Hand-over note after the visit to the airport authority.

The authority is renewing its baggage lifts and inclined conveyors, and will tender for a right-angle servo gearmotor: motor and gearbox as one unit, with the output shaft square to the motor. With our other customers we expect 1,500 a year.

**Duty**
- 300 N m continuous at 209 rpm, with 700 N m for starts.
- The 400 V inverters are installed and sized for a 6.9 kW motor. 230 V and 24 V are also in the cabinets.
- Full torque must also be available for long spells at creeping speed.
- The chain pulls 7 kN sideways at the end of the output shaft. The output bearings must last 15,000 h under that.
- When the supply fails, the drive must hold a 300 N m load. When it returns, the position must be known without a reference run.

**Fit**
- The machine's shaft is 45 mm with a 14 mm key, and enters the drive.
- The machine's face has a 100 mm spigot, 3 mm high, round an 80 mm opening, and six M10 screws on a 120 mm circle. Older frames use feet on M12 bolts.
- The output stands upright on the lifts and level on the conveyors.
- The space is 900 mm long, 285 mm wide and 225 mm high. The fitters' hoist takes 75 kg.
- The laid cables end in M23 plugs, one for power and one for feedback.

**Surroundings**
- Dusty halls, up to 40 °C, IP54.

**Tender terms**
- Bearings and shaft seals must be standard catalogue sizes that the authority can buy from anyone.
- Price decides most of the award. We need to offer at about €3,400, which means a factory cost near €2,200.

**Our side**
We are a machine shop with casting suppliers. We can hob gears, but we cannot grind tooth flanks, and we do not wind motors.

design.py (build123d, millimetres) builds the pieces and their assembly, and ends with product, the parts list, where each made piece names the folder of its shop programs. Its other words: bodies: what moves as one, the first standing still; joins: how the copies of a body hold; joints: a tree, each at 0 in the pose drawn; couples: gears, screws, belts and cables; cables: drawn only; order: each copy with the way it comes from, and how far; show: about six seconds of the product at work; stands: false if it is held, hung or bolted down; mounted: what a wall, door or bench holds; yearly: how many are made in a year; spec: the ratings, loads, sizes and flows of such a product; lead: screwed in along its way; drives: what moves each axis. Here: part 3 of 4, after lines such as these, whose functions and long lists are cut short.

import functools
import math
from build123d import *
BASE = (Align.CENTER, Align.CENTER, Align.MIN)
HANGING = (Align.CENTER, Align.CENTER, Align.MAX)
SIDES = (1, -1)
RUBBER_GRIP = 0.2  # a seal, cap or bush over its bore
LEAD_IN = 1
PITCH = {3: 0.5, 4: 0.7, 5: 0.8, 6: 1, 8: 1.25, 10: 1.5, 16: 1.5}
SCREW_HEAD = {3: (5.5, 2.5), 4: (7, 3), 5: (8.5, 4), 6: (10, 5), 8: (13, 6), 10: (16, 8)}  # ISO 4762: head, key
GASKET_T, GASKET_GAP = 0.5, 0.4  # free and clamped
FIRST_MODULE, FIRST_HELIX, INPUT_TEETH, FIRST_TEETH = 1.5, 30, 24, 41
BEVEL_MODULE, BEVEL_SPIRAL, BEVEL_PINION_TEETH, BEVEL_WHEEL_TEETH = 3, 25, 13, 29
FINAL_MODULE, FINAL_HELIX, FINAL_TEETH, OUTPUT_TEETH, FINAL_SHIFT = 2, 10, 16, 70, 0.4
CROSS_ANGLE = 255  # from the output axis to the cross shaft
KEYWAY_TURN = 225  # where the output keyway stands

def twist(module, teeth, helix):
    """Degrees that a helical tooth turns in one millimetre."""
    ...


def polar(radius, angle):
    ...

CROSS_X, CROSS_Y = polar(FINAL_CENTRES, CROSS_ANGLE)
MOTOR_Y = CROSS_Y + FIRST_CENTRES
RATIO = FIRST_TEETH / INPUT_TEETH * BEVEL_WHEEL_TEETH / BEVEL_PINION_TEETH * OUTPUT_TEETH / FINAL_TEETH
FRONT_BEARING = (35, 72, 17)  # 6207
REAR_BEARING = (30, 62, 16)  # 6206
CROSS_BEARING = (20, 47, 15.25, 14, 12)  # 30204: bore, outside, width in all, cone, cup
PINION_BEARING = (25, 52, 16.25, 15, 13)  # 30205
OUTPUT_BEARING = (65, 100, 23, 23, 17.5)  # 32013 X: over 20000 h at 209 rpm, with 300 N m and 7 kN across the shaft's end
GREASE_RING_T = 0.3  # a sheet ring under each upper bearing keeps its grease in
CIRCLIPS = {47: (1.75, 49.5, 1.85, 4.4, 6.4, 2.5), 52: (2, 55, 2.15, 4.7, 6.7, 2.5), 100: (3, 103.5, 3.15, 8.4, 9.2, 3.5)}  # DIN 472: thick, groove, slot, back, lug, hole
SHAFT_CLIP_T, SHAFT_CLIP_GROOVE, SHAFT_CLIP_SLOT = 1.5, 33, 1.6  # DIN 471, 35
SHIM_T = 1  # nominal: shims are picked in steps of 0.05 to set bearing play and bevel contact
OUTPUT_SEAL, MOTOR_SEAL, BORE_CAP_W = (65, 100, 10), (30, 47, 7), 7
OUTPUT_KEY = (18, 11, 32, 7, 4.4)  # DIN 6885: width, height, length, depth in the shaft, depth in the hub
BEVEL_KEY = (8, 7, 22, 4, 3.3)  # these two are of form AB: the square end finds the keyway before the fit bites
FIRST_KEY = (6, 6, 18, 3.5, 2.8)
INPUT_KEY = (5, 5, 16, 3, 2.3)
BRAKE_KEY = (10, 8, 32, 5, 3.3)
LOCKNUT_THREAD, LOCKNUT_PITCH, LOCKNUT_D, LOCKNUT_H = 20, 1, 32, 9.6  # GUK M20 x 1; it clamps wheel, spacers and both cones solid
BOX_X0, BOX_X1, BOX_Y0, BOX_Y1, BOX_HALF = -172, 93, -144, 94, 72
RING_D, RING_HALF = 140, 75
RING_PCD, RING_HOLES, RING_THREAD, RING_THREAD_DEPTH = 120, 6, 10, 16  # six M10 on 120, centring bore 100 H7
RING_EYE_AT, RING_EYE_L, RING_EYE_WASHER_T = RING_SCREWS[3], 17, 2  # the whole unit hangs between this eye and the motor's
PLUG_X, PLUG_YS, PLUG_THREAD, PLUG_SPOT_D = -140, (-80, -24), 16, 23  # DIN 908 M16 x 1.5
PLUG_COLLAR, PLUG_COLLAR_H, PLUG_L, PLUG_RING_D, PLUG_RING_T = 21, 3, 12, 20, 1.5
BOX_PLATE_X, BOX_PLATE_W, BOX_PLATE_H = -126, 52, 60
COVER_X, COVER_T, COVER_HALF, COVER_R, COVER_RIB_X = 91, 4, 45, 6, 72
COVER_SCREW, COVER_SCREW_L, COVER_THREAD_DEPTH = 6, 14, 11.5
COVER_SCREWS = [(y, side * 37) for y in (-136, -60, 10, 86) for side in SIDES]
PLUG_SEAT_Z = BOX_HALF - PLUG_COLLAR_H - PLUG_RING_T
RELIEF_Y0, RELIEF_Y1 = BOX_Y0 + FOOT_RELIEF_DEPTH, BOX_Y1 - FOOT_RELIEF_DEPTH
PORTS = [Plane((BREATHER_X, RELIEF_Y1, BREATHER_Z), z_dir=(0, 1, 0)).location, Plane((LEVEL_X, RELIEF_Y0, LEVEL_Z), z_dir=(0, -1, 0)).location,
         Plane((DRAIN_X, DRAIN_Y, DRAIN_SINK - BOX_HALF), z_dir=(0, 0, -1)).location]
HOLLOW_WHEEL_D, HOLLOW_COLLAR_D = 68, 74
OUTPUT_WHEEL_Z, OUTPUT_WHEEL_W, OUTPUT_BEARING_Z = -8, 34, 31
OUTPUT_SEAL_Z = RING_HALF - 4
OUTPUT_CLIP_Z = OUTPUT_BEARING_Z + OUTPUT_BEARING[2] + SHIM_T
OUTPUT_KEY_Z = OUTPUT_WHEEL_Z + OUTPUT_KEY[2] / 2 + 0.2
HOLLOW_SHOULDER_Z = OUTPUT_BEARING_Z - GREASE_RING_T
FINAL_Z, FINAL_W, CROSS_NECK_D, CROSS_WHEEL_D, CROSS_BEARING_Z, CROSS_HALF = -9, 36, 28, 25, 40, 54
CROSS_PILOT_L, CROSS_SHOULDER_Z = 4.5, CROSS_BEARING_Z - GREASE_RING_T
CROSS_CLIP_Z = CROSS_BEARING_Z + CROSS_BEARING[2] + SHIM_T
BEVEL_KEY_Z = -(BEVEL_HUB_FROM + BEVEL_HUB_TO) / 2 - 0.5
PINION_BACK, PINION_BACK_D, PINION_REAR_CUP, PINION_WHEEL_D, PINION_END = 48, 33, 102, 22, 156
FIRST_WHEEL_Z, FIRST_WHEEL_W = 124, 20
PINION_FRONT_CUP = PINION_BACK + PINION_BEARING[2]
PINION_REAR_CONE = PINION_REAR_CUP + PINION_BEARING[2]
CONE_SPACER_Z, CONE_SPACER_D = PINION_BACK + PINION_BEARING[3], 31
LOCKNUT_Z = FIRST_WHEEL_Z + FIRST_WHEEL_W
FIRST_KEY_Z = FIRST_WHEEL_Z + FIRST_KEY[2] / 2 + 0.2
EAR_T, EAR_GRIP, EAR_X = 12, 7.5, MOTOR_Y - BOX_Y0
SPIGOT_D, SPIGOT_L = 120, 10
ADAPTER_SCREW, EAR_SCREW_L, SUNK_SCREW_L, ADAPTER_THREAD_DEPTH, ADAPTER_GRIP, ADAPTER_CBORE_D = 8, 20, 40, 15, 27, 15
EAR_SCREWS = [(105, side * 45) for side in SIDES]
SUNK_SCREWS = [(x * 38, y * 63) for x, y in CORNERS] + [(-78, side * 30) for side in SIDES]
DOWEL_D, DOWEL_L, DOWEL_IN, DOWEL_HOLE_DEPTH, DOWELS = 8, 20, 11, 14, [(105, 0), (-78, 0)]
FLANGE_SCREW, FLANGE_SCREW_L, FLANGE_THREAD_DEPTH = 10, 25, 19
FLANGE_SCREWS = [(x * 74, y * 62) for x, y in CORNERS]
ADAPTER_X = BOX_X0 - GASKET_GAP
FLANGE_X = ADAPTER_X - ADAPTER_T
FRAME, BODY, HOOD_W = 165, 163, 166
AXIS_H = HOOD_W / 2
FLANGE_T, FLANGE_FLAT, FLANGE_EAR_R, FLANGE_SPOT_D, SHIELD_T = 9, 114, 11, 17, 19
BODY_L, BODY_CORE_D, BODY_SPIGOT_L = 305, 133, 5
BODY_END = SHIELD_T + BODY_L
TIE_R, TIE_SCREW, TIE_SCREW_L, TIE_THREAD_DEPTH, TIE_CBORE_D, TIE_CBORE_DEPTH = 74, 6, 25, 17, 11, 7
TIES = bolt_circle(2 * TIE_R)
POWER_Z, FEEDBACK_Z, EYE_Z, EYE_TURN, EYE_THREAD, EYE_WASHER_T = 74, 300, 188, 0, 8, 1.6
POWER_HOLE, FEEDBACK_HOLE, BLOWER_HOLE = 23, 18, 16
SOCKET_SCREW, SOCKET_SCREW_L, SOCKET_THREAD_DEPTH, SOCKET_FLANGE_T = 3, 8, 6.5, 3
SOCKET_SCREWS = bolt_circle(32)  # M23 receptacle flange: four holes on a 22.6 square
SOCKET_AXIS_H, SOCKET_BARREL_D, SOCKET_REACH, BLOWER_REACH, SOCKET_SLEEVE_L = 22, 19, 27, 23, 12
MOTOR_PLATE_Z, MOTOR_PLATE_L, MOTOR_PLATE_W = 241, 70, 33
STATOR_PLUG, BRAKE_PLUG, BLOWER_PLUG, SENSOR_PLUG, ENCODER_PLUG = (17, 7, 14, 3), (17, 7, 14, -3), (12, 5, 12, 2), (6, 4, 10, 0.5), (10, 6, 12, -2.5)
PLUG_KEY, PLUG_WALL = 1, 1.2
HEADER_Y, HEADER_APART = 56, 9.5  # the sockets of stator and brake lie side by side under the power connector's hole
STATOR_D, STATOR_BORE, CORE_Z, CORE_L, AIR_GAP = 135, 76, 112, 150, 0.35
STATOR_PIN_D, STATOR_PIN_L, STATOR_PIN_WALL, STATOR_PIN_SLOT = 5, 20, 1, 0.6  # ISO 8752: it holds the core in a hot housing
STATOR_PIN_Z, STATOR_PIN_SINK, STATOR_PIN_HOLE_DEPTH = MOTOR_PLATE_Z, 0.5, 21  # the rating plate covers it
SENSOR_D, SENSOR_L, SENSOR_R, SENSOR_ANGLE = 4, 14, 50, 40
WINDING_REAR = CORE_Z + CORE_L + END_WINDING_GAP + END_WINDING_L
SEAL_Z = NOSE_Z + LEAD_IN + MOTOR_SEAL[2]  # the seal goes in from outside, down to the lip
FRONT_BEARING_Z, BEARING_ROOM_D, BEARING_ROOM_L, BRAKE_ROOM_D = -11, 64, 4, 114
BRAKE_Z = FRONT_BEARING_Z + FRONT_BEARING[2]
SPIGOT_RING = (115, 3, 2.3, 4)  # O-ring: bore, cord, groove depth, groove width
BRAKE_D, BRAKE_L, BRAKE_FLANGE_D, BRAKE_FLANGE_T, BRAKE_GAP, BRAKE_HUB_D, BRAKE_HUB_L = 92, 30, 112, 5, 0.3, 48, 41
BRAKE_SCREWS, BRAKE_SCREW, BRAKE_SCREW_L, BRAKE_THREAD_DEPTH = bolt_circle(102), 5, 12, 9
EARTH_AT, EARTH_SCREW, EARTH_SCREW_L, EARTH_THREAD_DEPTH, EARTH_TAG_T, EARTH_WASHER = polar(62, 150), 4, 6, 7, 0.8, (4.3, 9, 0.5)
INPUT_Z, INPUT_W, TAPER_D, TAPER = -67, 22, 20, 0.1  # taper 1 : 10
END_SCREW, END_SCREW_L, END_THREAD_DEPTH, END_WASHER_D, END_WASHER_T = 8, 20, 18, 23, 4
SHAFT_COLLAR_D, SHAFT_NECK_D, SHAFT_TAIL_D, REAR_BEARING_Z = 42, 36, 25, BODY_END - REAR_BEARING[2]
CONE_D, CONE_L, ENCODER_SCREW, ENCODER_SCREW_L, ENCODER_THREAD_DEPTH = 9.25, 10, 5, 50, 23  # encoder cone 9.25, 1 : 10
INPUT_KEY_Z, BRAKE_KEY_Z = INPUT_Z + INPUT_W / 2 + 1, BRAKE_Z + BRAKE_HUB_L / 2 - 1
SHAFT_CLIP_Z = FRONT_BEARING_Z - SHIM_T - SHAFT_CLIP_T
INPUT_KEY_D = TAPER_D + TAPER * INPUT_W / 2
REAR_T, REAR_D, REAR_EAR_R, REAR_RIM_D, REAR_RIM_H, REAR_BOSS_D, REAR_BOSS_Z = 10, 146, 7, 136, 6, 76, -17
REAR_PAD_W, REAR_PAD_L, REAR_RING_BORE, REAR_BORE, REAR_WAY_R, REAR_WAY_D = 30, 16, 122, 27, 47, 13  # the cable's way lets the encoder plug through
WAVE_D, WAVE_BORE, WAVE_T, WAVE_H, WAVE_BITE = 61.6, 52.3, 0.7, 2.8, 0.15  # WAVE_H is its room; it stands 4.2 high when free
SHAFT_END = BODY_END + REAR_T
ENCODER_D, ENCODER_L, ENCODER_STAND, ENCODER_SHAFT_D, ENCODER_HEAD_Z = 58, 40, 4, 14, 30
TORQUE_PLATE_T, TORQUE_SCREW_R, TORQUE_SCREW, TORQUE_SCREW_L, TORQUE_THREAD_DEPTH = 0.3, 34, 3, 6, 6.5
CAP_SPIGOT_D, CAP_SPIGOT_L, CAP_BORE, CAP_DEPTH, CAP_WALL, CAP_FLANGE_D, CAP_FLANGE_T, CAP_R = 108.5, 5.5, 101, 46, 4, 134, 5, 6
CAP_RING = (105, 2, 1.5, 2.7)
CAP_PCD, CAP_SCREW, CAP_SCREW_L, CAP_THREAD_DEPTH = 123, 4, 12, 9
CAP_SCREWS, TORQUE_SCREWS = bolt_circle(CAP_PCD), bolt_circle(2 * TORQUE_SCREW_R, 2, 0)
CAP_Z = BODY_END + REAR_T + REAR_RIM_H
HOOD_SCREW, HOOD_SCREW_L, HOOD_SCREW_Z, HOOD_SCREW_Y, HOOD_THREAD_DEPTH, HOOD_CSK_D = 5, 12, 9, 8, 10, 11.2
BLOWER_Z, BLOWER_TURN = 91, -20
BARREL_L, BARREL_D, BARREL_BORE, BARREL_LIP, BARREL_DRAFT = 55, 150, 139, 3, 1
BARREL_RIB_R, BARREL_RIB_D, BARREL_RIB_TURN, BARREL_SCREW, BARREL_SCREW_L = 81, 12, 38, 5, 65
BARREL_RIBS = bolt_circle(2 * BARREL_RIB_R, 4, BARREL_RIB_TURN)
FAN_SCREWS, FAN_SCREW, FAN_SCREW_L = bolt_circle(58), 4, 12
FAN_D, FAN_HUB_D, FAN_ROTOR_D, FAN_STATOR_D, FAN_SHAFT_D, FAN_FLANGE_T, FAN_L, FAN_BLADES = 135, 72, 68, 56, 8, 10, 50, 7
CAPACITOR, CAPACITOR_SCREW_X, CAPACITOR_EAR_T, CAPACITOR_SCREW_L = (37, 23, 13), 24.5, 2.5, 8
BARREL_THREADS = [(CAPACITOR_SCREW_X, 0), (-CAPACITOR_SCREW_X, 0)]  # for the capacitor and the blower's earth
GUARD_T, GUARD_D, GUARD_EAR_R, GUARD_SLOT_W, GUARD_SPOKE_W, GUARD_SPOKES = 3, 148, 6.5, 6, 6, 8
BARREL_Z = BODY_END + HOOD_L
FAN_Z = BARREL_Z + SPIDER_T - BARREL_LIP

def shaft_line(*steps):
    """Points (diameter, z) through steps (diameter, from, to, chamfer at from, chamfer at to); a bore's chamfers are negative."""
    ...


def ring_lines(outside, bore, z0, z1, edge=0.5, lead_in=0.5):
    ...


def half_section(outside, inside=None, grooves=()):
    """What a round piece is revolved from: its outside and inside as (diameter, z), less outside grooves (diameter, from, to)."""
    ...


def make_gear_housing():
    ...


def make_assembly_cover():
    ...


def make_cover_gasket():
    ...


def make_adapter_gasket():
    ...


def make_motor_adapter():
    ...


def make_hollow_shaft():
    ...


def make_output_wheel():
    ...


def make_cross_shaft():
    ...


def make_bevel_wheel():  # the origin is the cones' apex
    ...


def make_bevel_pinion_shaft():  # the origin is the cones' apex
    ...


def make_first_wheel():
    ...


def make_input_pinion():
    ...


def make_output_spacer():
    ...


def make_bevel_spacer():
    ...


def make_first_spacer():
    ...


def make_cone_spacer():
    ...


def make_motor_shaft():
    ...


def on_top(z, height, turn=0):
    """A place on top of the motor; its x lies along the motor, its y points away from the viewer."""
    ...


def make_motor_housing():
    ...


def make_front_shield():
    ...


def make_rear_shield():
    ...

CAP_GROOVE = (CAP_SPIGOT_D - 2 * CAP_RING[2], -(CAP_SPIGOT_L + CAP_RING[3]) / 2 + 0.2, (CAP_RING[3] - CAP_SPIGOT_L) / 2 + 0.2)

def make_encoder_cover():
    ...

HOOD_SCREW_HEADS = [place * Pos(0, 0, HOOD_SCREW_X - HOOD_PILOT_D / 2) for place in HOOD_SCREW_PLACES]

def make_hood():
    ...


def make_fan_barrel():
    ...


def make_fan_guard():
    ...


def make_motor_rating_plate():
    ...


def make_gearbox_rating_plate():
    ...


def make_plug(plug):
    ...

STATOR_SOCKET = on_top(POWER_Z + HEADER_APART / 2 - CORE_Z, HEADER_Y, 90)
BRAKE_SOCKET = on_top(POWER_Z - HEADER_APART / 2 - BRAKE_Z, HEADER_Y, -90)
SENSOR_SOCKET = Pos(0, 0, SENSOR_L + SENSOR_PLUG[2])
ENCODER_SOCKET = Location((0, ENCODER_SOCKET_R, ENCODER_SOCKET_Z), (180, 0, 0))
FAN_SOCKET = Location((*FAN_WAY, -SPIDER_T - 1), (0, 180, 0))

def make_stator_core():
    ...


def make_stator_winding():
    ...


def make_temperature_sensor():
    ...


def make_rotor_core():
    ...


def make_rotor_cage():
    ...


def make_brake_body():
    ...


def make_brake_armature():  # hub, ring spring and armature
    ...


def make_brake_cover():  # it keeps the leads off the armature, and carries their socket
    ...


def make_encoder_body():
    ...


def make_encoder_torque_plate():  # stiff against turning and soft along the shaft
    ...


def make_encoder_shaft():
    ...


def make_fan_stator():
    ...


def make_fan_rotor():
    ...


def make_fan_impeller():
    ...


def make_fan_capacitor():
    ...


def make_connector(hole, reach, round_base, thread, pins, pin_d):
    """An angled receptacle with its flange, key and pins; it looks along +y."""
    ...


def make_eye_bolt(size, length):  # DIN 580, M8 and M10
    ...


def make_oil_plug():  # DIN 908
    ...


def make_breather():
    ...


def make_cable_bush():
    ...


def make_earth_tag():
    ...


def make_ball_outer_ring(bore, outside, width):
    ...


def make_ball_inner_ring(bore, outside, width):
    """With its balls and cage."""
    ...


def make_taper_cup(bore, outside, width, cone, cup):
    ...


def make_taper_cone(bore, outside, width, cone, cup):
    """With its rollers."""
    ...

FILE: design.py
def make_grease_ring(bore, outside, width, cone, cup):
    """It is clamped behind a taper roller bearing's cone, and its rim runs on the cup's front."""
    rim = GREASE_RING_T + width - cup
    with BuildPart() as ring:
        revolve(half_section([(outside - 5, 0), (outside - 3, rim)],
                             [(bore + 0.1, 0), (bore + 0.1, GREASE_RING_T), (outside - 5.5, GREASE_RING_T), (outside - 3 - 2 * GREASE_RING_T, rim)]), Axis.Z)
    return ring.part


def make_shaft_seal(shaft, outside, width):
    """The air side lies on z = 0."""
    r, h = shaft / 2, (outside - shaft) / 2
    case = [(h - 0.6, 0), (h + RUBBER_GRIP / 2, 0.1 * width), (h + RUBBER_GRIP / 2, 0.9 * width), (h - 0.6, width), (h - 2.2, width), (h - 2.2, 0.28 * width)]
    lip = [(0.3, 0.28), (0.25, 0.42), (0.4, 0.6), (0.4, 0.8), (0.3, 0.95), (0.23, 0.95), (0, 0.72), (0.17, 0.28), (0, 0.1), (0, 0.04), (0.22, 0)]
    with BuildPart() as seal:
        with BuildSketch(Plane.XZ):
            Polygon(*[(r + a, z) for a, z in case], *[(r + a * width, z * width) for a, z in lip], align=None)
        revolve(axis=Axis.Z)
    return seal.part


def make_bore_cap():
    with BuildPart() as cap:
        revolve(half_section(shaft_line((CROSS_BEARING[1] + RUBBER_GRIP, 0, BORE_CAP_W, 0.5, 0.7)), [(0, 0), (0, 2), (CROSS_BEARING[1] - 4, 2), (CROSS_BEARING[1] - 4, BORE_CAP_W)]), Axis.Z)
    return cap.part


def make_bore_circlip(bore):  # DIN 472
    thick, groove, _, back, lug, hole = CIRCLIPS[bore]
    gap = 3 * hole
    with BuildPart() as clip:
        with BuildSketch():
            Circle(groove / 2)
            with Locations((0, -0.2 * back)):
                Circle(groove / 2 - 0.8 * back, mode=Mode.SUBTRACT)
            with Locations((0, -groove / 2)):
                Rectangle(gap + 4 * hole, lug + 1, align=(Align.CENTER, Align.MIN))
                Rectangle(gap, 3 * lug, mode=Mode.SUBTRACT)
            Circle(groove / 2, mode=Mode.INTERSECT)
            with Locations(*[(side * (gap / 2 + hole), lug + 1 - hole - groove / 2) for side in SIDES]):
                Circle(hole / 2, mode=Mode.SUBTRACT)
        extrude(amount=thick)
    return clip.part


def make_shaft_circlip():  # DIN 471
    with BuildPart() as clip:
        with BuildSketch():
            with Locations((0, 0.8)):
                Circle(SHAFT_CLIP_GROOVE / 2 + 3.1)
            Rectangle(14, SHAFT_CLIP_GROOVE / 2 + 5, align=(Align.CENTER, Align.MAX))
            Rectangle(4.6, SHAFT_CLIP_GROOVE, align=(Align.CENTER, Align.MAX), mode=Mode.SUBTRACT)
            Circle(SHAFT_CLIP_GROOVE / 2, mode=Mode.SUBTRACT)
            with Locations(*[(side * 4.6, -SHAFT_CLIP_GROOVE / 2 - 2.4) for side in SIDES]):
                Circle(1.25, mode=Mode.SUBTRACT)
        extrude(amount=SHAFT_CLIP_T)
    return clip.part


def make_flat_ring(bore, outside, thick):
    with BuildPart() as ring:
        Cylinder(outside / 2, thick, align=BASE)
        Hole(bore / 2)
    return ring.part


def make_wave_washer():
    wave = (WAVE_H - WAVE_T) / 2 + WAVE_BITE
    rims = [Edge.make_spline([(*polar(d / 2, 10 * k), wave + wave * math.cos(math.radians(30 * k))) for k in range(36)], periodic=True) for d in (WAVE_BORE, WAVE_D)]
    with BuildPart() as washer:
        extrude(Face.make_surface_from_curves(*rims), WAVE_T, dir=(0, 0, 1))
    return washer.part


def make_o_ring(bore, cord):
    with BuildPart() as ring:
        Torus((bore + cord) / 2, cord / 2)
    return ring.part


def make_key(key, square_end=False):  # DIN 6885 A, or AB with a lead-in at its square end
    with BuildPart() as bar:
        with BuildSketch() as outline:
            SlotOverall(key[2], key[0])
            if square_end:
                Rectangle(key[2] / 2, key[0], align=(Align.MAX, Align.CENTER))
                chamfer(outline.vertices().group_by(Axis.X)[0], LEAD_IN)
        extrude(amount=key[1])
        chamfer(bar.edges().group_by(Axis.Z)[0] + bar.edges().group_by(Axis.Z)[-1], 0.3)
    return bar.part


def make_locknut():  # GUK
    with BuildPart() as nut:
        revolve(half_section(shaft_line((LOCKNUT_D, 0, LOCKNUT_H, 0.3, 1.5)), shaft_line((LOCKNUT_THREAD, 0, LOCKNUT_H, 0, 0))), Axis.Z)
        with PolarLocations(LOCKNUT_D / 2, 4):
            Box(4, 4, LOCKNUT_H, align=BASE, mode=Mode.SUBTRACT)
    return nut.part


def make_dowel():  # ISO 2338
    with BuildPart() as dowel:
        revolve(half_section(shaft_line((DOWEL_D, 0, DOWEL_L, 0.8, 0.8))), Axis.Z)
    return dowel.part


def make_stator_pin():  # ISO 8752; its slot lies in the line of the load
    with BuildPart() as pin:
        revolve(half_section(*ring_lines(STATOR_PIN_D, STATOR_PIN_D - 2 * STATOR_PIN_WALL, -STATOR_PIN_L, 0, lead_in=0)), Axis.Z)
        with Locations((0, -STATOR_PIN_D / 2)):
            Box(STATOR_PIN_SLOT, STATOR_PIN_D, STATOR_PIN_L, align=HANGING, mode=Mode.SUBTRACT)
    return pin.part


@functools.cache
def make_socket_screw(size, length):  # ISO 4762
    head, key = SCREW_HEAD[size]
    with BuildPart() as screw:
        revolve(half_section(shaft_line((size, -length, 0, min(0.12 * size, 0.6), 0), (head, 0, size, 0, 0.1 * size))), Axis.Z)
        with BuildSketch(Plane.XY.offset(size)):
            RegularPolygon(key / 2, 6, major_radius=False)
        extrude(amount=-0.55 * size, mode=Mode.SUBTRACT)
    return screw.part


def make_button_screw():  # ISO 7380 M6
    with BuildPart() as screw:
        with BuildSketch(Plane.XZ):
            with BuildLine():
                Polyline((2.3, 3.3), (0, 3.3), (0, -COVER_SCREW_L), (2.4, -COVER_SCREW_L), (3, 0.6 - COVER_SCREW_L), (3, 0), (5.25, 0), (5.25, 0.5))
                RadiusArc((5.25, 0.5), (2.3, 3.3), -6)
            make_face()
        revolve(axis=Axis.Z)
        with BuildSketch(Plane.XY.offset(3.3)):
            RegularPolygon(1.95, 6, major_radius=False)
        extrude(amount=-2.1, mode=Mode.SUBTRACT)
    return screw.part


def make_countersunk_screw():  # ISO 10642 M5
    with BuildPart() as screw:
        revolve(half_section(shaft_line((HOOD_SCREW, -HOOD_SCREW_L, (HOOD_SCREW - HOOD_CSK_D) / 2, 0.5, 0)) + [(HOOD_CSK_D, 0)]), Axis.Z)
        with BuildSketch():
            RegularPolygon(1.5, 6, major_radius=False)
        extrude(amount=-2.2, mode=Mode.SUBTRACT)
    return screw.part


# ================================================================ places
def rearward(x, y, z=AXIS_H):
    """A place whose z points from the gearbox to the blower, with y up."""
    return Plane((x, y, z), x_dir=(0, -1, 0), z_dir=(-1, 0, 0)).location


def meshing(driver_turn, driver_teeth, toward, teeth):
    """Where a tooth stands that lies in a gap of its mate; the mate sees it at the angle toward."""
    return toward + 180 - (0.5 - (toward - driver_turn) * driver_teeth / 360) * 360 / teeth


def at(z):
    return Pos(0, 0, z)


def key_place(key, shaft_d, z, side=1):
    return Plane((side * (shaft_d / 2 - key[3]), 0, z), x_dir=(0, 0, 1), z_dir=(side, 0, 0)).location


FLIP = Rot(180, 0, 0)
BOTH_ENDS = (Location(), FLIP)
CROSS_TURN = meshing(KEYWAY_TURN + 180, OUTPUT_TEETH, CROSS_ANGLE, FINAL_TEETH) - twist(FINAL_MODULE, FINAL_TEETH, FINAL_HELIX) * (OUTPUT_WHEEL_Z - FINAL_Z)
PINION_TURN = -90 + ((CROSS_TURN - 180) * BEVEL_WHEEL_TEETH / 360 + 0.5) * 360 / BEVEL_PINION_TEETH
ROTOR_TURN = meshing(PINION_TURN, FIRST_TEETH, 180, INPUT_TEETH) - twist(FIRST_MODULE, INPUT_TEETH, FIRST_HELIX) * (FLANGE_X - INPUT_Z - CROSS_X + FIRST_WHEEL_Z)
BOX, CROSS_BORE = Pos(0, 0, AXIS_H), Pos(CROSS_X, CROSS_Y, AXIS_H)
PINION_BORE, ADAPTER, MOTOR = rearward(CROSS_X, CROSS_Y), rearward(ADAPTER_X, MOTOR_Y), rearward(FLANGE_X, MOTOR_Y)
OUTPUT, CROSS, PINION, ROTOR = BOX * Rot(0, 0, KEYWAY_TURN), CROSS_BORE * Rot(0, 0, CROSS_TURN), PINION_BORE * Rot(0, 0, PINION_TURN), MOTOR * Rot(0, 0, ROTOR_TURN)
COVER = BOX * Plane.YZ.offset(COVER_X).location
POWER, FEEDBACK = MOTOR * on_top(POWER_Z, BODY / 2), MOTOR * on_top(FEEDBACK_Z, BODY / 2)
BLOWER = MOTOR * on_top(BODY_END + BLOWER_Z, HOOD_W / 2, BLOWER_TURN)
EYE = MOTOR * on_top(EYE_Z, BODY / 2, EYE_TURN)
RING_EYE = BOX * Pos(*RING_EYE_AT, RING_HALF)
PLUGS = [BOX * Pos(PLUG_X, y) * end * at(PLUG_SEAT_Z) for end in BOTH_ENDS for y in PLUG_YS] + [BOX * port for port in PORTS[1:]]
BREATHER = BOX * PORTS[0]
PINION_CUPS = [PINION_BORE * at(PINION_FRONT_CUP) * FLIP, PINION_BORE * at(PINION_REAR_CUP)]
CROSS_CUPS = [CROSS_BORE * end * at(CROSS_BEARING_Z + CROSS_BEARING[2]) * FLIP for end in BOTH_ENDS]
OUTPUT_CUPS = [BOX * end * at(OUTPUT_BEARING_Z + OUTPUT_BEARING[2]) * FLIP for end in BOTH_ENDS]
SENSOR = MOTOR * Pos(*polar(SENSOR_R, SENSOR_ANGLE), WINDING_REAR + 2 - SENSOR_L)
CAPACITOR_PLACE = MOTOR * at(BARREL_Z - BARREL_LIP) * FLIP
EARTHS = [MOTOR * Pos(*EARTH_AT, SHIELD_T + BODY_SPIGOT_L) * Rot(0, 0, 45), CAPACITOR_PLACE * Pos(*BARREL_THREADS[1]) * Rot(0, 0, 180)]
SQUEEZE = (GASKET_GAP - GASKET_T) / 2

if __name__ == "__main__":
    output_cup, output_cone = make_taper_cup(*OUTPUT_BEARING), make_taper_cone(*OUTPUT_BEARING)
    cross_cup, cross_cone = make_taper_cup(*CROSS_BEARING), make_taper_cone(*CROSS_BEARING)
    pinion_cup, pinion_cone = make_taper_cup(*PINION_BEARING), make_taper_cone(*PINION_BEARING)
    output_shim, cross_shim = make_flat_ring(90, OUTPUT_BEARING[1] - 0.2, SHIM_T), make_flat_ring(37, CROSS_BEARING[1] - 0.2, SHIM_T)
    output_clip, cross_clip, pinion_clip = make_bore_circlip(100), make_bore_circlip(47), make_bore_circlip(52)
    output_seal, bore_cap, oil_plug, plug_ring = make_shaft_seal(*OUTPUT_SEAL), make_bore_cap(), make_oil_plug(), make_flat_ring(PLUG_THREAD + 0.2, PLUG_RING_D, PLUG_RING_T)
    dowel, cover_screw, hood_screw = make_dowel(), make_button_screw(), make_countersunk_screw()
    assembly = Compound(children=[
        BOX * make_gear_housing(),  # Gear housing-1
        OUTPUT * make_hollow_shaft(),  # Hollow shaft-1
        OUTPUT * Rot(0, 0, 180) * at(OUTPUT_WHEEL_Z) * make_output_wheel(),  # Output wheel-1
        OUTPUT * key_place(OUTPUT_KEY, HOLLOW_WHEEL_D, OUTPUT_KEY_Z, -1) * make_key(OUTPUT_KEY, square_end=True),  # Output key-1
        OUTPUT * at(-OUTPUT_BEARING_Z) * make_output_spacer(),  # Output spacer-1
        OUTPUT * at(HOLLOW_SHOULDER_Z) * make_grease_ring(*OUTPUT_BEARING),  # Output grease ring-1
        *[place * output_cup for place in OUTPUT_CUPS],  # Output bearing outer ring
        *[place * output_cone for place in OUTPUT_CUPS],  # Output bearing inner ring
        *[BOX * end * at(OUTPUT_CLIP_Z - SHIM_T) * output_shim for end in BOTH_ENDS],  # Output shim
        *[BOX * end * at(OUTPUT_CLIP_Z) * output_clip for end in BOTH_ENDS],  # Output circlip
        *[BOX * end * at(OUTPUT_SEAL_Z) * FLIP * output_seal for end in BOTH_ENDS],  # Output seal
        CROSS * make_cross_shaft(),  # Cross shaft-1
        CROSS * FLIP * make_bevel_wheel(),  # Bevel wheel-1
        CROSS * key_place(BEVEL_KEY, CROSS_WHEEL_D, BEVEL_KEY_Z) * make_key(BEVEL_KEY, square_end=True),  # Bevel key-1
        CROSS * at(-CROSS_BEARING_Z) * make_bevel_spacer(),  # Bevel spacer-1
        CROSS * at(CROSS_SHOULDER_Z) * make_grease_ring(*CROSS_BEARING),  # Cross grease ring-1
        *[place * cross_cup for place in CROSS_CUPS],  # Cross bearing outer ring
        *[place * cross_cone for place in CROSS_CUPS],  # Cross bearing inner ring
        *[place * at(-SHIM_T) * cross_shim for place in CROSS_CUPS],  # Cross shim
        *[CROSS_BORE * end * at(CROSS_CLIP_Z) * cross_clip for end in BOTH_ENDS],  # Cross circlip
        *[CROSS_BORE * end * at(BOX_HALF - 0.5) * FLIP * bore_cap for end in BOTH_ENDS],  # Bore cap
        PINION * make_bevel_pinion_shaft(),  # Bevel pinion shaft-1
        *[place * pinion_cup for place in PINION_CUPS],  # Pinion bearing outer ring
        *[place * pinion_cone for place in PINION_CUPS],  # Pinion bearing inner ring
        PINION_BORE * at(PINION_FRONT_CUP) * make_flat_ring(42, PINION_BEARING[1] - 0.2, SHIM_T),  # Pinion shim-1
        PINION_BORE * at(PINION_FRONT_CUP + SHIM_T) * pinion_clip,  # Pinion circlip-1
        PINION_BORE * at(PINION_REAR_CUP) * FLIP * pinion_clip,  # Pinion circlip-2
        PINION * at(CONE_SPACER_Z) * make_cone_spacer(),  # Cone spacer-1
        PINION * at(PINION_REAR_CONE) * make_first_spacer(),  # First spacer-1
        PINION * key_place(FIRST_KEY, PINION_WHEEL_D, FIRST_KEY_Z) * make_key(FIRST_KEY),  # First key-1
        PINION * at(FIRST_WHEEL_Z) * make_first_wheel(),  # First wheel-1
        PINION * at(LOCKNUT_Z) * make_locknut(),  # Locknut-1
        COVER * at(SQUEEZE) * make_cover_gasket(),  # Cover gasket-1
        COVER * at(GASKET_GAP) * make_assembly_cover(),  # Assembly cover-1
        *[COVER * Pos(x, y, GASKET_GAP + COVER_T) * cover_screw for x, y in COVER_SCREWS],  # Cover screw
        *[place * plug_ring for place in PLUGS + [BREATHER]],  # Plug sealing ring
        *[place * at(PLUG_RING_T) * oil_plug for place in PLUGS],  # Oil plug
        BREATHER * at(PLUG_RING_T) * make_breather(),  # Breather-1
        BOX * Location((BOX_PLATE_X, RELIEF_Y0, 0), (90, 0, 0)) * make_gearbox_rating_plate(),  # Gearbox rating plate-1
        *[ADAPTER * Pos(x, y, -GASKET_GAP - DOWEL_IN) * dowel for x, y in DOWELS],  # Dowel
        ADAPTER * at(SQUEEZE - GASKET_GAP) * make_adapter_gasket(),  # Adapter gasket-1
        ADAPTER * make_motor_adapter(),  # Motor adapter-1
        *[ADAPTER * Pos(x, y, EAR_GRIP) * make_socket_screw(ADAPTER_SCREW, EAR_SCREW_L) for x, y in EAR_SCREWS],  # Short adapter screw
        *[ADAPTER * Pos(x, y, ADAPTER_GRIP) * make_socket_screw(ADAPTER_SCREW, SUNK_SCREW_L) for x, y in SUNK_SCREWS],  # Long adapter screw
        MOTOR * make_front_shield(),  # Front shield-1

        MOTOR * at(-SPIGOT_L / 2) * make_o_ring(*SPIGOT_RING[:2]),  # Flange O-ring-1
        *[MOTOR * Pos(x, y, FLANGE_T) * make_socket_screw(FLANGE_SCREW, FLANGE_SCREW_L) for x, y in FLANGE_SCREWS],  # Flange screw
        MOTOR * at(SEAL_Z) * FLIP * make_shaft_seal(*MOTOR_SEAL),  # Motor seal-1
        MOTOR * at(SHIELD_T) * make_motor_housing(),  # Motor housing-1
        *[MOTOR * Pos(x, y, TIE_CBORE_DEPTH) * FLIP * make_socket_screw(TIE_SCREW, TIE_SCREW_L) for x, y in TIES],  # Shield screw
        *[MOTOR * Pos(x, y, BODY_END + REAR_T) * make_socket_screw(TIE_SCREW, TIE_SCREW_L) for x, y in TIES],  # Shield screw
        MOTOR * at(CORE_Z) * make_stator_core(),  # Stator core-1
        MOTOR * at(CORE_Z) * make_stator_winding(),  # Stator winding-1
        MOTOR * on_top(STATOR_PIN_Z, BODY / 2 - STATOR_PIN_SINK) * make_stator_pin(),  # Stator pin-1
        MOTOR * at(CORE_Z) * STATOR_SOCKET * make_plug(STATOR_PLUG),  # Stator plug-1
        SENSOR * make_temperature_sensor(),  # Temperature sensor-1
        SENSOR * SENSOR_SOCKET * make_plug(SENSOR_PLUG),  # Sensor plug-1
        ROTOR * make_motor_shaft(),  # Motor shaft-1
        ROTOR * at(CORE_Z) * make_rotor_core(),  # Rotor core-1
        ROTOR * at(CORE_Z) * make_rotor_cage(),  # Rotor cage-1
        ROTOR * key_place(INPUT_KEY, INPUT_KEY_D, INPUT_KEY_Z) * make_key(INPUT_KEY),  # Input key-1
        ROTOR * at(INPUT_Z) * make_input_pinion(),  # Input pinion-1
        ROTOR * at(INPUT_Z - END_WASHER_T) * make_flat_ring(8.4, END_WASHER_D, END_WASHER_T),  # End washer-1
        ROTOR * at(INPUT_Z - END_WASHER_T) * FLIP * make_socket_screw(END_SCREW, END_SCREW_L),  # End screw-1
        MOTOR * at(FRONT_BEARING_Z) * make_ball_outer_ring(*FRONT_BEARING),  # Front bearing outer ring-1
        MOTOR * at(FRONT_BEARING_Z) * make_ball_inner_ring(*FRONT_BEARING),  # Front bearing inner ring-1
        ROTOR * at(FRONT_BEARING_Z - SHIM_T) * make_flat_ring(FRONT_BEARING[0] + 0.2, 45, SHIM_T),  # Rotor shim-1
        ROTOR * at(SHAFT_CLIP_Z) * make_shaft_circlip(),  # Shaft circlip-1
        MOTOR * at(BRAKE_Z) * make_brake_body(),  # Brake body-1
        ROTOR * at(BRAKE_Z) * make_brake_armature(),  # Brake armature-1
        MOTOR * at(BRAKE_Z) * make_brake_cover(),  # Brake cover-1
        MOTOR * at(BRAKE_Z) * BRAKE_SOCKET * make_plug(BRAKE_PLUG),  # Brake plug-1
        ROTOR * key_place(BRAKE_KEY, FRONT_BEARING[0], BRAKE_KEY_Z) * make_key(BRAKE_KEY),  # Brake key-1
        *[MOTOR * Pos(x, y, BRAKE_Z + BRAKE_FLANGE_T) * make_socket_screw(BRAKE_SCREW, BRAKE_SCREW_L) for x, y in BRAKE_SCREWS],  # Brake screw
        *[place * make_earth_tag() for place in EARTHS],  # Earth tag
        *[place * at(EARTH_TAG_T) * make_flat_ring(*EARTH_WASHER) for place in EARTHS],  # Earth washer
        *[place * at(EARTH_TAG_T + EARTH_WASHER[2]) * make_socket_screw(EARTH_SCREW, EARTH_SCREW_L) for place in EARTHS],  # Earth screw
        MOTOR * at(REAR_BEARING_Z) * make_ball_outer_ring(*REAR_BEARING),  # Rear bearing outer ring-1
        MOTOR * at(REAR_BEARING_Z) * make_ball_inner_ring(*REAR_BEARING),  # Rear bearing inner ring-1
        MOTOR * at(BODY_END - WAVE_BITE) * make_wave_washer(),  # Wave washer-1
        MOTOR * at(BODY_END) * make_rear_shield(),  # Rear shield-1
        MOTOR * Pos(0, REAR_WAY_R, BODY_END) * make_cable_bush(),  # Cable bush-1
        MOTOR * at(SHAFT_END) * make_encoder_body(),  # Encoder body-1
        MOTOR * at(SHAFT_END) * make_encoder_torque_plate(),  # Encoder torque plate-1
        ROTOR * at(SHAFT_END) * make_encoder_shaft(),  # Encoder shaft-1
        ROTOR * at(SHAFT_END + ENCODER_HEAD_Z) * make_socket_screw(ENCODER_SCREW, ENCODER_SCREW_L),  # Encoder screw-1
        *[MOTOR * Pos(x, y, SHAFT_END + TORQUE_PLATE_T) * make_socket_screw(TORQUE_SCREW, TORQUE_SCREW_L) for x, y in TORQUE_SCREWS],  # Torque plate screw
        MOTOR * at(SHAFT_END) * ENCODER_SOCKET * make_plug(ENCODER_PLUG),  # Encoder plug-1
        MOTOR * at(CAP_Z) * make_encoder_cover(),  # Encoder cover-1
        MOTOR * at(CAP_Z + (CAP_GROOVE[1] + CAP_GROOVE[2]) / 2) * make_o_ring(*CAP_RING[:2]),  # Cover O-ring-1
        *[MOTOR * Pos(x, y, CAP_Z + CAP_FLANGE_T) * make_socket_screw(CAP_SCREW, CAP_SCREW_L) for x, y in CAP_SCREWS],  # Encoder cover screw
        MOTOR * at(BODY_END) * make_hood(),  # Hood-1
        *[MOTOR * at(BODY_END) * place * hood_screw for place in HOOD_SCREW_HEADS],  # Hood screw
        MOTOR * at(BARREL_Z) * make_fan_barrel(),  # Fan barrel-1
        MOTOR * at(FAN_Z) * make_fan_stator(),  # Fan stator-1
        MOTOR * at(FAN_Z) * make_fan_rotor(),  # Fan rotor-1
        MOTOR * at(FAN_Z) * make_fan_impeller(),  # Fan impeller-1
        MOTOR * at(FAN_Z) * FAN_SOCKET * make_plug(BLOWER_PLUG),  # Blower plug-1
        *[CAPACITOR_PLACE * Pos(x, y) * make_socket_screw(FAN_SCREW, FAN_SCREW_L) for x, y in FAN_SCREWS],  # Fan screw
        CAPACITOR_PLACE * make_fan_capacitor(),  # Fan capacitor-1
        CAPACITOR_PLACE * Pos(CAPACITOR_SCREW_X, 0, CAPACITOR_EAR_T) * make_socket_screw(FAN_SCREW, CAPACITOR_SCREW_L),  # Capacitor screw-1
        MOTOR * at(BARREL_Z + BARREL_L) * make_fan_guard(),  # Fan guard-1
        *[MOTOR * Pos(x, y, BARREL_Z + BARREL_L + GUARD_T) * make_socket_screw(BARREL_SCREW, BARREL_SCREW_L) for x, y in BARREL_RIBS],  # Barrel screw
        POWER * make_connector(POWER_HOLE, SOCKET_REACH, False, 23, 6, 2),  # Power connector-1
        FEEDBACK * make_connector(FEEDBACK_HOLE, SOCKET_REACH, True, 23, 12, 1),  # Feedback connector-1
        BLOWER * make_connector(BLOWER_HOLE, BLOWER_REACH, True, 17, 3, 1),  # Blower connector-1
        *[place * Pos(x, y, SOCKET_FLANGE_T) * make_socket_screw(SOCKET_SCREW, SOCKET_SCREW_L) for place in (POWER, FEEDBACK, BLOWER) for x, y in SOCKET_SCREWS],  # Connector screw
        EYE * make_flat_ring(8.4, 16, EYE_WASHER_T),  # Eye washer-1
        EYE * at(EYE_WASHER_T) * make_eye_bolt(EYE_THREAD, 13),  # Eye bolt-1
        RING_EYE * make_flat_ring(10.5, 20, RING_EYE_WASHER_T),  # Ring eye washer-1
        RING_EYE * at(RING_EYE_WASHER_T) * make_eye_bolt(RING_THREAD, RING_EYE_L),  # Ring eye bolt-1
        MOTOR * on_top(MOTOR_PLATE_Z, BODY / 2) * make_motor_rating_plate(),  # Motor rating plate-1
    ])


# ================================================================ the product
def copies(name, count, first=1):
    return [f"{name}-{k}" for k in range(first, first + count)]


def point(place, x=0, y=0, z=0):
    return [round(v, 3) for v in (place * Pos(x, y, z)).position]


def heading(place, x, y, z):
    return [round(v, 3) for v in (place * Pos(x, y, z)).position - place.position]


def lead(d, finish, *stations):
    """A wire inside the motor, through stations (point, direction) in the motor's own frame."""
    return {"d": d, "finish": finish, "through": [["frame", point(MOTOR, *p), heading(MOTOR, *way)] for p, way in stations]}


def put(names, way, travel):
    return {"put": [names] if isinstance(names, str) else names, "from": way, "travel": travel}


def made(folder, material, finish, **more):
    return {"folder": folder, "material": material, "finish": finish, **more}


def bought(name, material, finish, grams, **more):
    return {"bought": name, "material": material, "finish": finish, "grams": grams, **more}


def thread(male, d, pitch, z0, z1, x=0, y=0):
    return {"male": male, "d": d, "pitch": pitch, "from": [x, y, z0], "to": [x, y, z1]}


def bearing(name, sold_as, outer_grams, inner_grams):
    return {f"{name} bearing outer ring": bought(sold_as, "bearing steel 100Cr6", "ground steel", outer_grams),
            f"{name} bearing inner ring": bought(sold_as, "bearing steel 100Cr6", "ground steel", inner_grams)}


def rings(name, k=1):
    return [f"{name} bearing outer ring-{k}", f"{name} bearing inner ring-{k}"]


def parallel_key(key, grams, form="A"):
    return bought(f"parallel key DIN6885 {form} {key[0]} x {key[1]} x {key[2]}, steel C45", "steel C45", "bright steel", grams)


def bore_circlip(bore, grams):
    thick, groove, slot = CIRCLIPS[bore][:3]
    return bought(f"bore circlip DIN 472 {bore} x {thick}, groove {groove} x {slot}", "spring steel", "blackened spring steel", grams, flexible=True)


def keyed_plug(rating, grams, colour="white", material="PA6"):
    return bought(f"keyed plug, {rating}, with crimp contacts", material, f"{colour} plastic", grams)


def cap_screw(size, length, finish="zinc steel"):
    return {"bought": f"ISO4762 M{size}x{length} with locking patch", "finish": finish}


PAINT, GEAR_STEEL = "#242529 paint", "case-hardening steel 16MnCr5"
CLASS_F_PLASTIC = "PPS-GF40"  # the plugs beside the end windings
MOTOR_SET = "frameless cage induction motor set 135 x 150, 4 poles, 390 V 15.8 A 6.9 kW, 19 N m at 3480 rpm, class F"
BRAKE = "permanent-magnet holding brake 22 N m, 24 V 19 W, hub bored to 35, with cover and socket"  # stock hubs end at 28: this one is made to order
ENCODER = "multiturn sine-cosine absolute encoder 58, 1024 periods, 7 to 12 V, cone 9.25, spring stator coupling"
FAN = "external-rotor fan motor 68, 230 V 45 W, 2700 rpm, with thermal cut-out"
UP, DOWN, FORE, AFT, FAR, NEAR = [0, 0, 1], [0, 0, -1], [1, 0, 0], [-1, 0, 0], [0, 1, 0], [0, -1, 0]
POWER_FOOT, FEEDBACK_FOOT, BLOWER_FOOT = BODY / 2 - 2, BODY / 2 - 2, HOOD_W / 2 - 2
HEADER_FRONT = POWER_Z - HEADER_APART / 2 - BRAKE_PLUG[1] / 2 - PLUG_KEY - PLUG_WALL
SENSOR_TOP = WINDING_REAR + 2 + 1.5 * SENSOR_PLUG[2]
BLOWER_PLUG_TOP = FAN_Z + FAN_SOCKET.position.Z - BLOWER_PLUG[2] / 2

product = {
    "name": "Right-angle servo gearmotor",
    "yearly": 1500,
    "pieces": {
        "Gear housing": made("gear_housing", "cast iron", PAINT),
        "Motor adapter": made("motor_adapter", "cast iron", PAINT),
        "Assembly cover": made("assembly_cover", "mild steel S235", PAINT),
        "Cover gasket": made("cover_gasket", "rubber NBR", "black rubber"),  # aramid fibre bound with NBR
        "Adapter gasket": made("adapter_gasket", "rubber NBR", "black rubber"),  # aramid fibre bound with NBR
        "Hollow shaft": made("hollow_shaft", "steel C45", "ground steel"),
        "Output wheel": made("output_wheel", GEAR_STEEL, "steel"),
        "Output spacer": made("output_spacer", "mild steel S235", "steel"),
        "Cross shaft": made("cross_shaft", GEAR_STEEL, "steel"),
        "Bevel wheel": made("bevel_wheel", GEAR_STEEL, "blackened steel"),
        "Bevel spacer": made("bevel_spacer", "steel C45", "steel"),
        "Bevel pinion shaft": made("bevel_pinion_shaft", GEAR_STEEL, "steel"),
        "Cone spacer": made("cone_spacer", "steel C45", "steel"),
        "First spacer": made("first_spacer", "steel C45", "steel"),
        "First wheel": made("first_wheel", GEAR_STEEL, "steel"),
        "Input pinion": made("input_pinion", GEAR_STEEL, "steel"),
        "Motor shaft": made("motor_shaft", "steel C45", "ground steel"),
        "Motor housing": made("motor_housing", "aluminium 6063-T6", PAINT),
        "Front shield": made("front_shield", "aluminium A356", PAINT),
        "Rear shield": made("rear_shield", "aluminium A356", "aluminium"),
        "Encoder cover": made("encoder_cover", "aluminium A356", "aluminium"),
        "Hood": made("hood", "aluminium A356", PAINT),
        "Fan barrel": made("fan_barrel", "aluminium A356", PAINT),
        "Fan guard": made("fan_guard", "mild steel S235", PAINT),
        "Motor rating plate": made("motor_rating_plate", "aluminium 5052-H32", "aluminium"),
        "Gearbox rating plate": made("gearbox_rating_plate", "aluminium 5052-H32", "aluminium"),
        "Stator core": bought(MOTOR_SET, "electrical steel M400-50A", "steel", 7700),
        "Stator winding": bought(MOTOR_SET, "enamelled copper in slot liners, impregnated", "copper", 3300),
        "Rotor core": bought(MOTOR_SET, "electrical steel M400-50A", "steel", 2700),
        "Rotor cage": bought(MOTOR_SET, "aluminium", "aluminium", 530),
        "Temperature sensor": bought("silicon temperature sensor KTY83-110 in a polyester sleeve, with socket", "PET", "white plastic", 2),
        "Brake body": bought(BRAKE, "steel, copper and magnets", "zinc steel", 1000),
        "Brake armature": bought(BRAKE, "steel", "blackened steel", 480),
        "Brake cover": bought(BRAKE, "PBT-GF30 V0", "black plastic", 28),
        "Encoder body": bought(ENCODER, "aluminium", "#2f5f9e paint", 190),
        "Encoder shaft": bought(ENCODER, "stainless steel 303", "steel", 35),
        "Encoder torque plate": bought(ENCODER, "stainless spring steel 301", "bright steel", 3, flexible=True),
        "Encoder plug": keyed_plug("8 poles, 50 V 1 A", 2),
        "Sensor plug": keyed_plug("2 poles, 250 V 3 A, 155 C", 0.5, material=CLASS_F_PLASTIC),
        "Stator plug": keyed_plug("3 poles, 5.7 mm pitch, 600 V 26 A, 40 A for 10 s, 155 C", 4, material=CLASS_F_PLASTIC),
        "Brake plug": keyed_plug("2 poles and earth, 5.7 mm pitch, 600 V 26 A, 155 C", 4, "grey", CLASS_F_PLASTIC),
        "Blower plug": keyed_plug("3 poles, 250 V 7 A, sealed to IP67", 1.5),
        "Fan stator": bought(FAN, "steel and copper", "aluminium", 650,
                            threads=[thread(False, FAN_SCREW, PITCH[FAN_SCREW], 0, FAN_FLANGE_T - 2, x, y) for x, y in FAN_SCREWS]),
        "Fan rotor": bought(FAN, "steel and aluminium", "black paint", 290),
        "Fan impeller": bought("die-cast axial impeller 135, 7 blades, bore 68", "aluminium A380", "black paint", 80),
        "Fan capacitor": bought("potted run capacitor 1 uF 450 V with one fixing ear and two leads", "ABS", "black plastic", 16),
        "Power connector": bought("M23 angled power receptacle with flange seal, 6 pins, 630 V 30 A", "zinc", PAINT, 110),
        "Feedback connector": bought("M23 angled signal receptacle with flange seal, 12 pins, 160 V 7 A", "zinc", PAINT, 115),
        "Blower connector": bought("M17 angled power receptacle with flange seal and potted leads, 3 pins, 630 V 14 A", "zinc", PAINT, 95),
        "Cable bush": bought("slit rubber cable bush for a 13 mm hole, 5 mm cable, 10 long, nbr", "rubber NBR", "black rubber", 1.5),
        "Earth tag": bought("crimp ring terminal M4, 1.5-2.5 mm2", "copper", "tinned", 1),
        **bearing("Output", "taper roller bearing 32013 X, 65 x 100 x 23", 190, 440),
        **bearing("Cross", "taper roller bearing 30204, 20 x 47 x 15.25", 42, 80),
        **bearing("Pinion", "taper roller bearing 30205, 25 x 52 x 16.25", 50, 100),
        **bearing("Front", "ball bearing 6207-2Z, 35 x 72 x 17", 140, 150),
        **bearing("Rear", "ball bearing 6206-2Z, 30 x 62 x 16", 95, 105),
        "Output grease ring": bought("sheet steel grease retaining ring for taper roller bearing 32013 X, 0.3 thick", "steel", "zinc steel", 12, flexible=True),
        "Cross grease ring": bought("sheet steel grease retaining ring for taper roller bearing 30204, 0.3 thick", "steel", "zinc steel", 3.5, flexible=True),
        "Output seal": bought("rotary shaft seal 65 x 100 x 10, type AS, nbr", "rubber NBR", "#45474d rubber", 70),
        "Motor seal": bought("rotary shaft seal 30 x 47 x 7, type AS, fkm", "rubber FKM", "brown rubber", 16),
        "Bore cap": bought("rubber-coated steel end cap 47 x 7, nbr", "rubber NBR", "#242529 rubber", 18),
        "Flange O-ring": {"bought": "ORING 115x3", "material": "rubber NBR", "finish": "black rubber"},
        "Cover O-ring": {"bought": "ORING 105x2", "material": "rubber NBR", "finish": "black rubber"},
        "Output circlip": bore_circlip(100, 43),
        "Cross circlip": bore_circlip(47, 6),
        "Pinion circlip": bore_circlip(52, 8),
        "Shaft circlip": bought("shaft circlip DIN 471 35 x 1.5, groove 33 x 1.6", "spring steel", "blackened spring steel", 4, flexible=True),
        "Output shim": bought("shim ring 90 x 100 x 1, steel", "steel", "bright steel", 11),
        "Cross shim": bought("shim ring 37 x 47 x 1, steel, DIN 988", "steel", "bright steel", 5),
        "Pinion shim": bought("shim ring 42 x 52 x 1, steel, DIN 988", "steel", "bright steel", 6),
        "Rotor shim": bought("shim ring 35 x 45 x 1, steel, DIN 988", "steel", "bright steel", 5),
        "Wave washer": bought("wave spring washer for bearing 6206, 61.6 x 52.3 x 0.7, 120 N when fitted", "spring steel", "bright steel", 4.6, flexible=True),
        "Output key": parallel_key(OUTPUT_KEY, 46, "AB"),
        "Bevel key": parallel_key(BEVEL_KEY, 9, "AB"),
        "First key": parallel_key(FIRST_KEY, 4.6),
        "Input key": parallel_key(INPUT_KEY, 3),
        "Brake key": parallel_key(BRAKE_KEY, 19),
        "Locknut": bought("slotted shaft nut with nylon locking ring GUK M20x1, 32 x 9.6", "steel", "zinc steel", 27, threads=[thread(False, LOCKNUT_THREAD, LOCKNUT_PITCH, 0, LOCKNUT_H)]),
        "End washer": bought("heavy washer DIN 6340 8.4 x 23 x 4", "steel", "blackened steel", 11),
        "Oil plug": bought("screw plug DIN908 M16x1.5, steel, hexagon socket 8", "mild steel S235", "#3a3c42 paint", 22, threads=[thread(True, PLUG_THREAD, PITCH[PLUG_THREAD], 0, -PLUG_L)]),
        "Plug sealing ring": bought("flat sealing ring DIN 7603 16 x 20 x 1.5, copper, for M16", "copper", "copper", 1.5),
        "Breather": bought("breather valve M16x1.5, hexagon 17, opens at 0.2 bar", "brass", "brass", 38, threads=[thread(True, PLUG_THREAD, PITCH[PLUG_THREAD], 0, -PLUG_L)]),
        "Eye washer": {"bought": "ISO7089 M8", "finish": "blackened steel"},
        "Eye bolt": bought("eye bolt DIN580 M8, 140 kg, steel C15E", "forged steel C15E", "blackened steel", 47, threads=[thread(True, EYE_THREAD, PITCH[EYE_THREAD], 0, -13)]),
        "Ring eye washer": {"bought": "ISO7089 M10", "finish": "blackened steel"},
        "Ring eye bolt": bought("eye bolt DIN580 M10, 230 kg, steel C15E", "forged steel C15E", "blackened steel", 92, threads=[thread(True, RING_THREAD, PITCH[RING_THREAD], 0, -RING_EYE_L)]),
        "Dowel": {"bought": f"ISO2338 {DOWEL_D}x{DOWEL_L}"},
        "Stator pin": bought(f"slotted spring pin ISO 8752 {STATOR_PIN_D} x {STATOR_PIN_L}, heavy duty, 17.54 kN", "spring steel", "oiled spring steel", 1.8),
        "Cover screw": {"bought": f"ISO7380 M{COVER_SCREW}x{COVER_SCREW_L} with locking patch", "finish": "blackened steel"},
        "Hood screw": {"bought": f"ISO10642 M{HOOD_SCREW}x{HOOD_SCREW_L} with locking patch", "finish": "blackened steel"},
        "Short adapter screw": cap_screw(ADAPTER_SCREW, EAR_SCREW_L, "blackened steel"),
        "Long adapter screw": cap_screw(ADAPTER_SCREW, SUNK_SCREW_L, "blackened steel"),
        "Flange screw": cap_screw(FLANGE_SCREW, FLANGE_SCREW_L, "blackened steel"),
        "Shield screw": cap_screw(TIE_SCREW, TIE_SCREW_L),
        "End screw": cap_screw(END_SCREW, END_SCREW_L, "blackened steel"),
        "Brake screw": cap_screw(BRAKE_SCREW, BRAKE_SCREW_L),
        "Earth washer": {"bought": f"DIN137 M{EARTH_SCREW}", "finish": "zinc steel"},
        "Earth screw": {"bought": f"ISO4762 M{EARTH_SCREW}x{EARTH_SCREW_L}", "finish": "zinc steel"},
        "Encoder screw": cap_screw(ENCODER_SCREW, ENCODER_SCREW_L),
        "Torque plate screw": cap_screw(TORQUE_SCREW, TORQUE_SCREW_L),
        "Encoder cover screw": cap_screw(CAP_SCREW, CAP_SCREW_L),
        "Fan screw": cap_screw(FAN_SCREW, FAN_SCREW_L),
        "Capacitor screw": cap_screw(FAN_SCREW, CAPACITOR_SCREW_L),
        "Barrel screw": cap_screw(BARREL_SCREW, BARREL_SCREW_L, "blackened steel"),
        "Connector screw": cap_screw(SOCKET_SCREW, SOCKET_SCREW_L, "blackened steel"),
    },
    "bodies": {
        "frame": ["Gear housing-1"],
        "output": ["Hollow shaft-1", "Output wheel-1", "Output key-1", "Output spacer-1", "Output grease ring-1", *copies("Output bearing inner ring", 2)],
        "cross shaft": ["Cross shaft-1", "Bevel wheel-1", "Bevel key-1", "Bevel spacer-1", "Cross grease ring-1", *copies("Cross bearing inner ring", 2)],
        "pinion shaft": ["Bevel pinion shaft-1", "First wheel-1", "First key-1", "Cone spacer-1", "First spacer-1", "Locknut-1", *copies("Pinion bearing inner ring", 2)],
        "rotor": ["Motor shaft-1", "Rotor core-1", "Rotor cage-1", "Input pinion-1", "Input key-1", "End washer-1", "End screw-1", "Front bearing inner ring-1",
                  "Rear bearing inner ring-1", "Rotor shim-1", "Shaft circlip-1", "Brake armature-1", "Brake key-1", "Encoder shaft-1", "Encoder screw-1"],
        "impeller": ["Fan rotor-1", "Fan impeller-1"],
    },
    "joins": [
        ["Output wheel-1", "Hollow shaft-1", "press"], ["Bevel wheel-1", "Cross shaft-1", "press"], ["Rotor core-1", "Motor shaft-1", "press"],
        ["First wheel-1", "Bevel pinion shaft-1", "press"],  # a light fit that centres it: the key drives, the locknut holds
        ["Input pinion-1", "Motor shaft-1", "press"],  # drawn onto its taper by the end screw
        ["Stator core-1", "Motor housing-1", "press"],  # it drops into the housing at 170 C, down to the shoulder
        ["Stator pin-1", "Motor housing-1", "press"], ["Stator pin-1", "Stator core-1", "press"],
        *[[ring, "Hollow shaft-1", "press"] for ring in copies("Output bearing inner ring", 2)],
        *[[ring, "Cross shaft-1", "press"] for ring in copies("Cross bearing inner ring", 2)],
        *[[ring, "Bevel pinion shaft-1", "press"] for ring in copies("Pinion bearing inner ring", 2)],
        ["Front bearing inner ring-1", "Motor shaft-1", "press"], ["Rear bearing inner ring-1", "Motor shaft-1", "press"],
        *[[name, "Gear housing-1", "press"] for name in copies("Output seal", 2) + copies("Bore cap", 2) + copies("Dowel", 2)],
        ["Motor seal-1", "Front shield-1", "press"], ["Cable bush-1", "Rear shield-1", "press"], ["Fan impeller-1", "Fan rotor-1", "press"],
        # Each plug is pushed in, and held by its contacts and a latch
        ["Encoder plug-1", "Encoder body-1", "press"], ["Sensor plug-1", "Temperature sensor-1", "press"], ["Blower plug-1", "Fan stator-1", "press"],
        ["Stator plug-1", "Stator winding-1", "press"], ["Brake plug-1", "Brake cover-1", "press"],
        ["Temperature sensor-1", "Stator winding-1", "glue"],  # laced to the end winding and set in its resin
        ["Motor rating plate-1", "Motor housing-1", "glue"], ["Gearbox rating plate-1", "Gear housing-1", "glue"],
    ],
    "joints": [
        {"name": "output", "type": "hinge", "on": "frame", "moves": "output", "at": point(BOX), "axis": UP},
        {"name": "cross shaft", "type": "hinge", "on": "frame", "moves": "cross shaft", "at": point(CROSS_BORE), "axis": UP},
        {"name": "pinion shaft", "type": "hinge", "on": "frame", "moves": "pinion shaft", "at": point(PINION_BORE, z=PINION_FRONT_CUP), "axis": AFT},
        {"name": "rotor", "type": "hinge", "on": "frame", "moves": "rotor", "at": point(MOTOR, z=CORE_Z), "axis": AFT},
        {"name": "blower", "type": "hinge", "on": "frame", "moves": "impeller", "at": point(MOTOR, z=FAN_Z + FAN_L / 2), "axis": AFT},
    ],
    "couples": [
        {"follows": "cross shaft", "drive": "output", "ratio": -OUTPUT_TEETH / FINAL_TEETH, "between": ["Cross shaft-1", "Output wheel-1"]},
        {"follows": "pinion shaft", "drive": "cross shaft", "ratio": BEVEL_WHEEL_TEETH / BEVEL_PINION_TEETH, "between": ["Bevel pinion shaft-1", "Bevel wheel-1"]},
        {"follows": "rotor", "drive": "pinion shaft", "ratio": -FIRST_TEETH / INPUT_TEETH, "between": ["Input pinion-1", "First wheel-1"]},
    ],
    # 19 N m x 16.67 x 0.95 = 300 N m at 3480 / 16.67 = 209 rpm; the inverter limits the motor to 44 N m, the gearbox's 700 N m.
    "drives": [
        {"joint": "output", "by": ["Stator core-1", "Rotor core-1"], "rated": 300, "peak": 700, "speed": round(3480 * 6 / RATIO), "brake": True},
        {"joint": "blower", "by": ["Fan stator-1", "Fan rotor-1"], "rated": 0.08, "peak": 0.1, "speed": 2700 * 6},
    ],
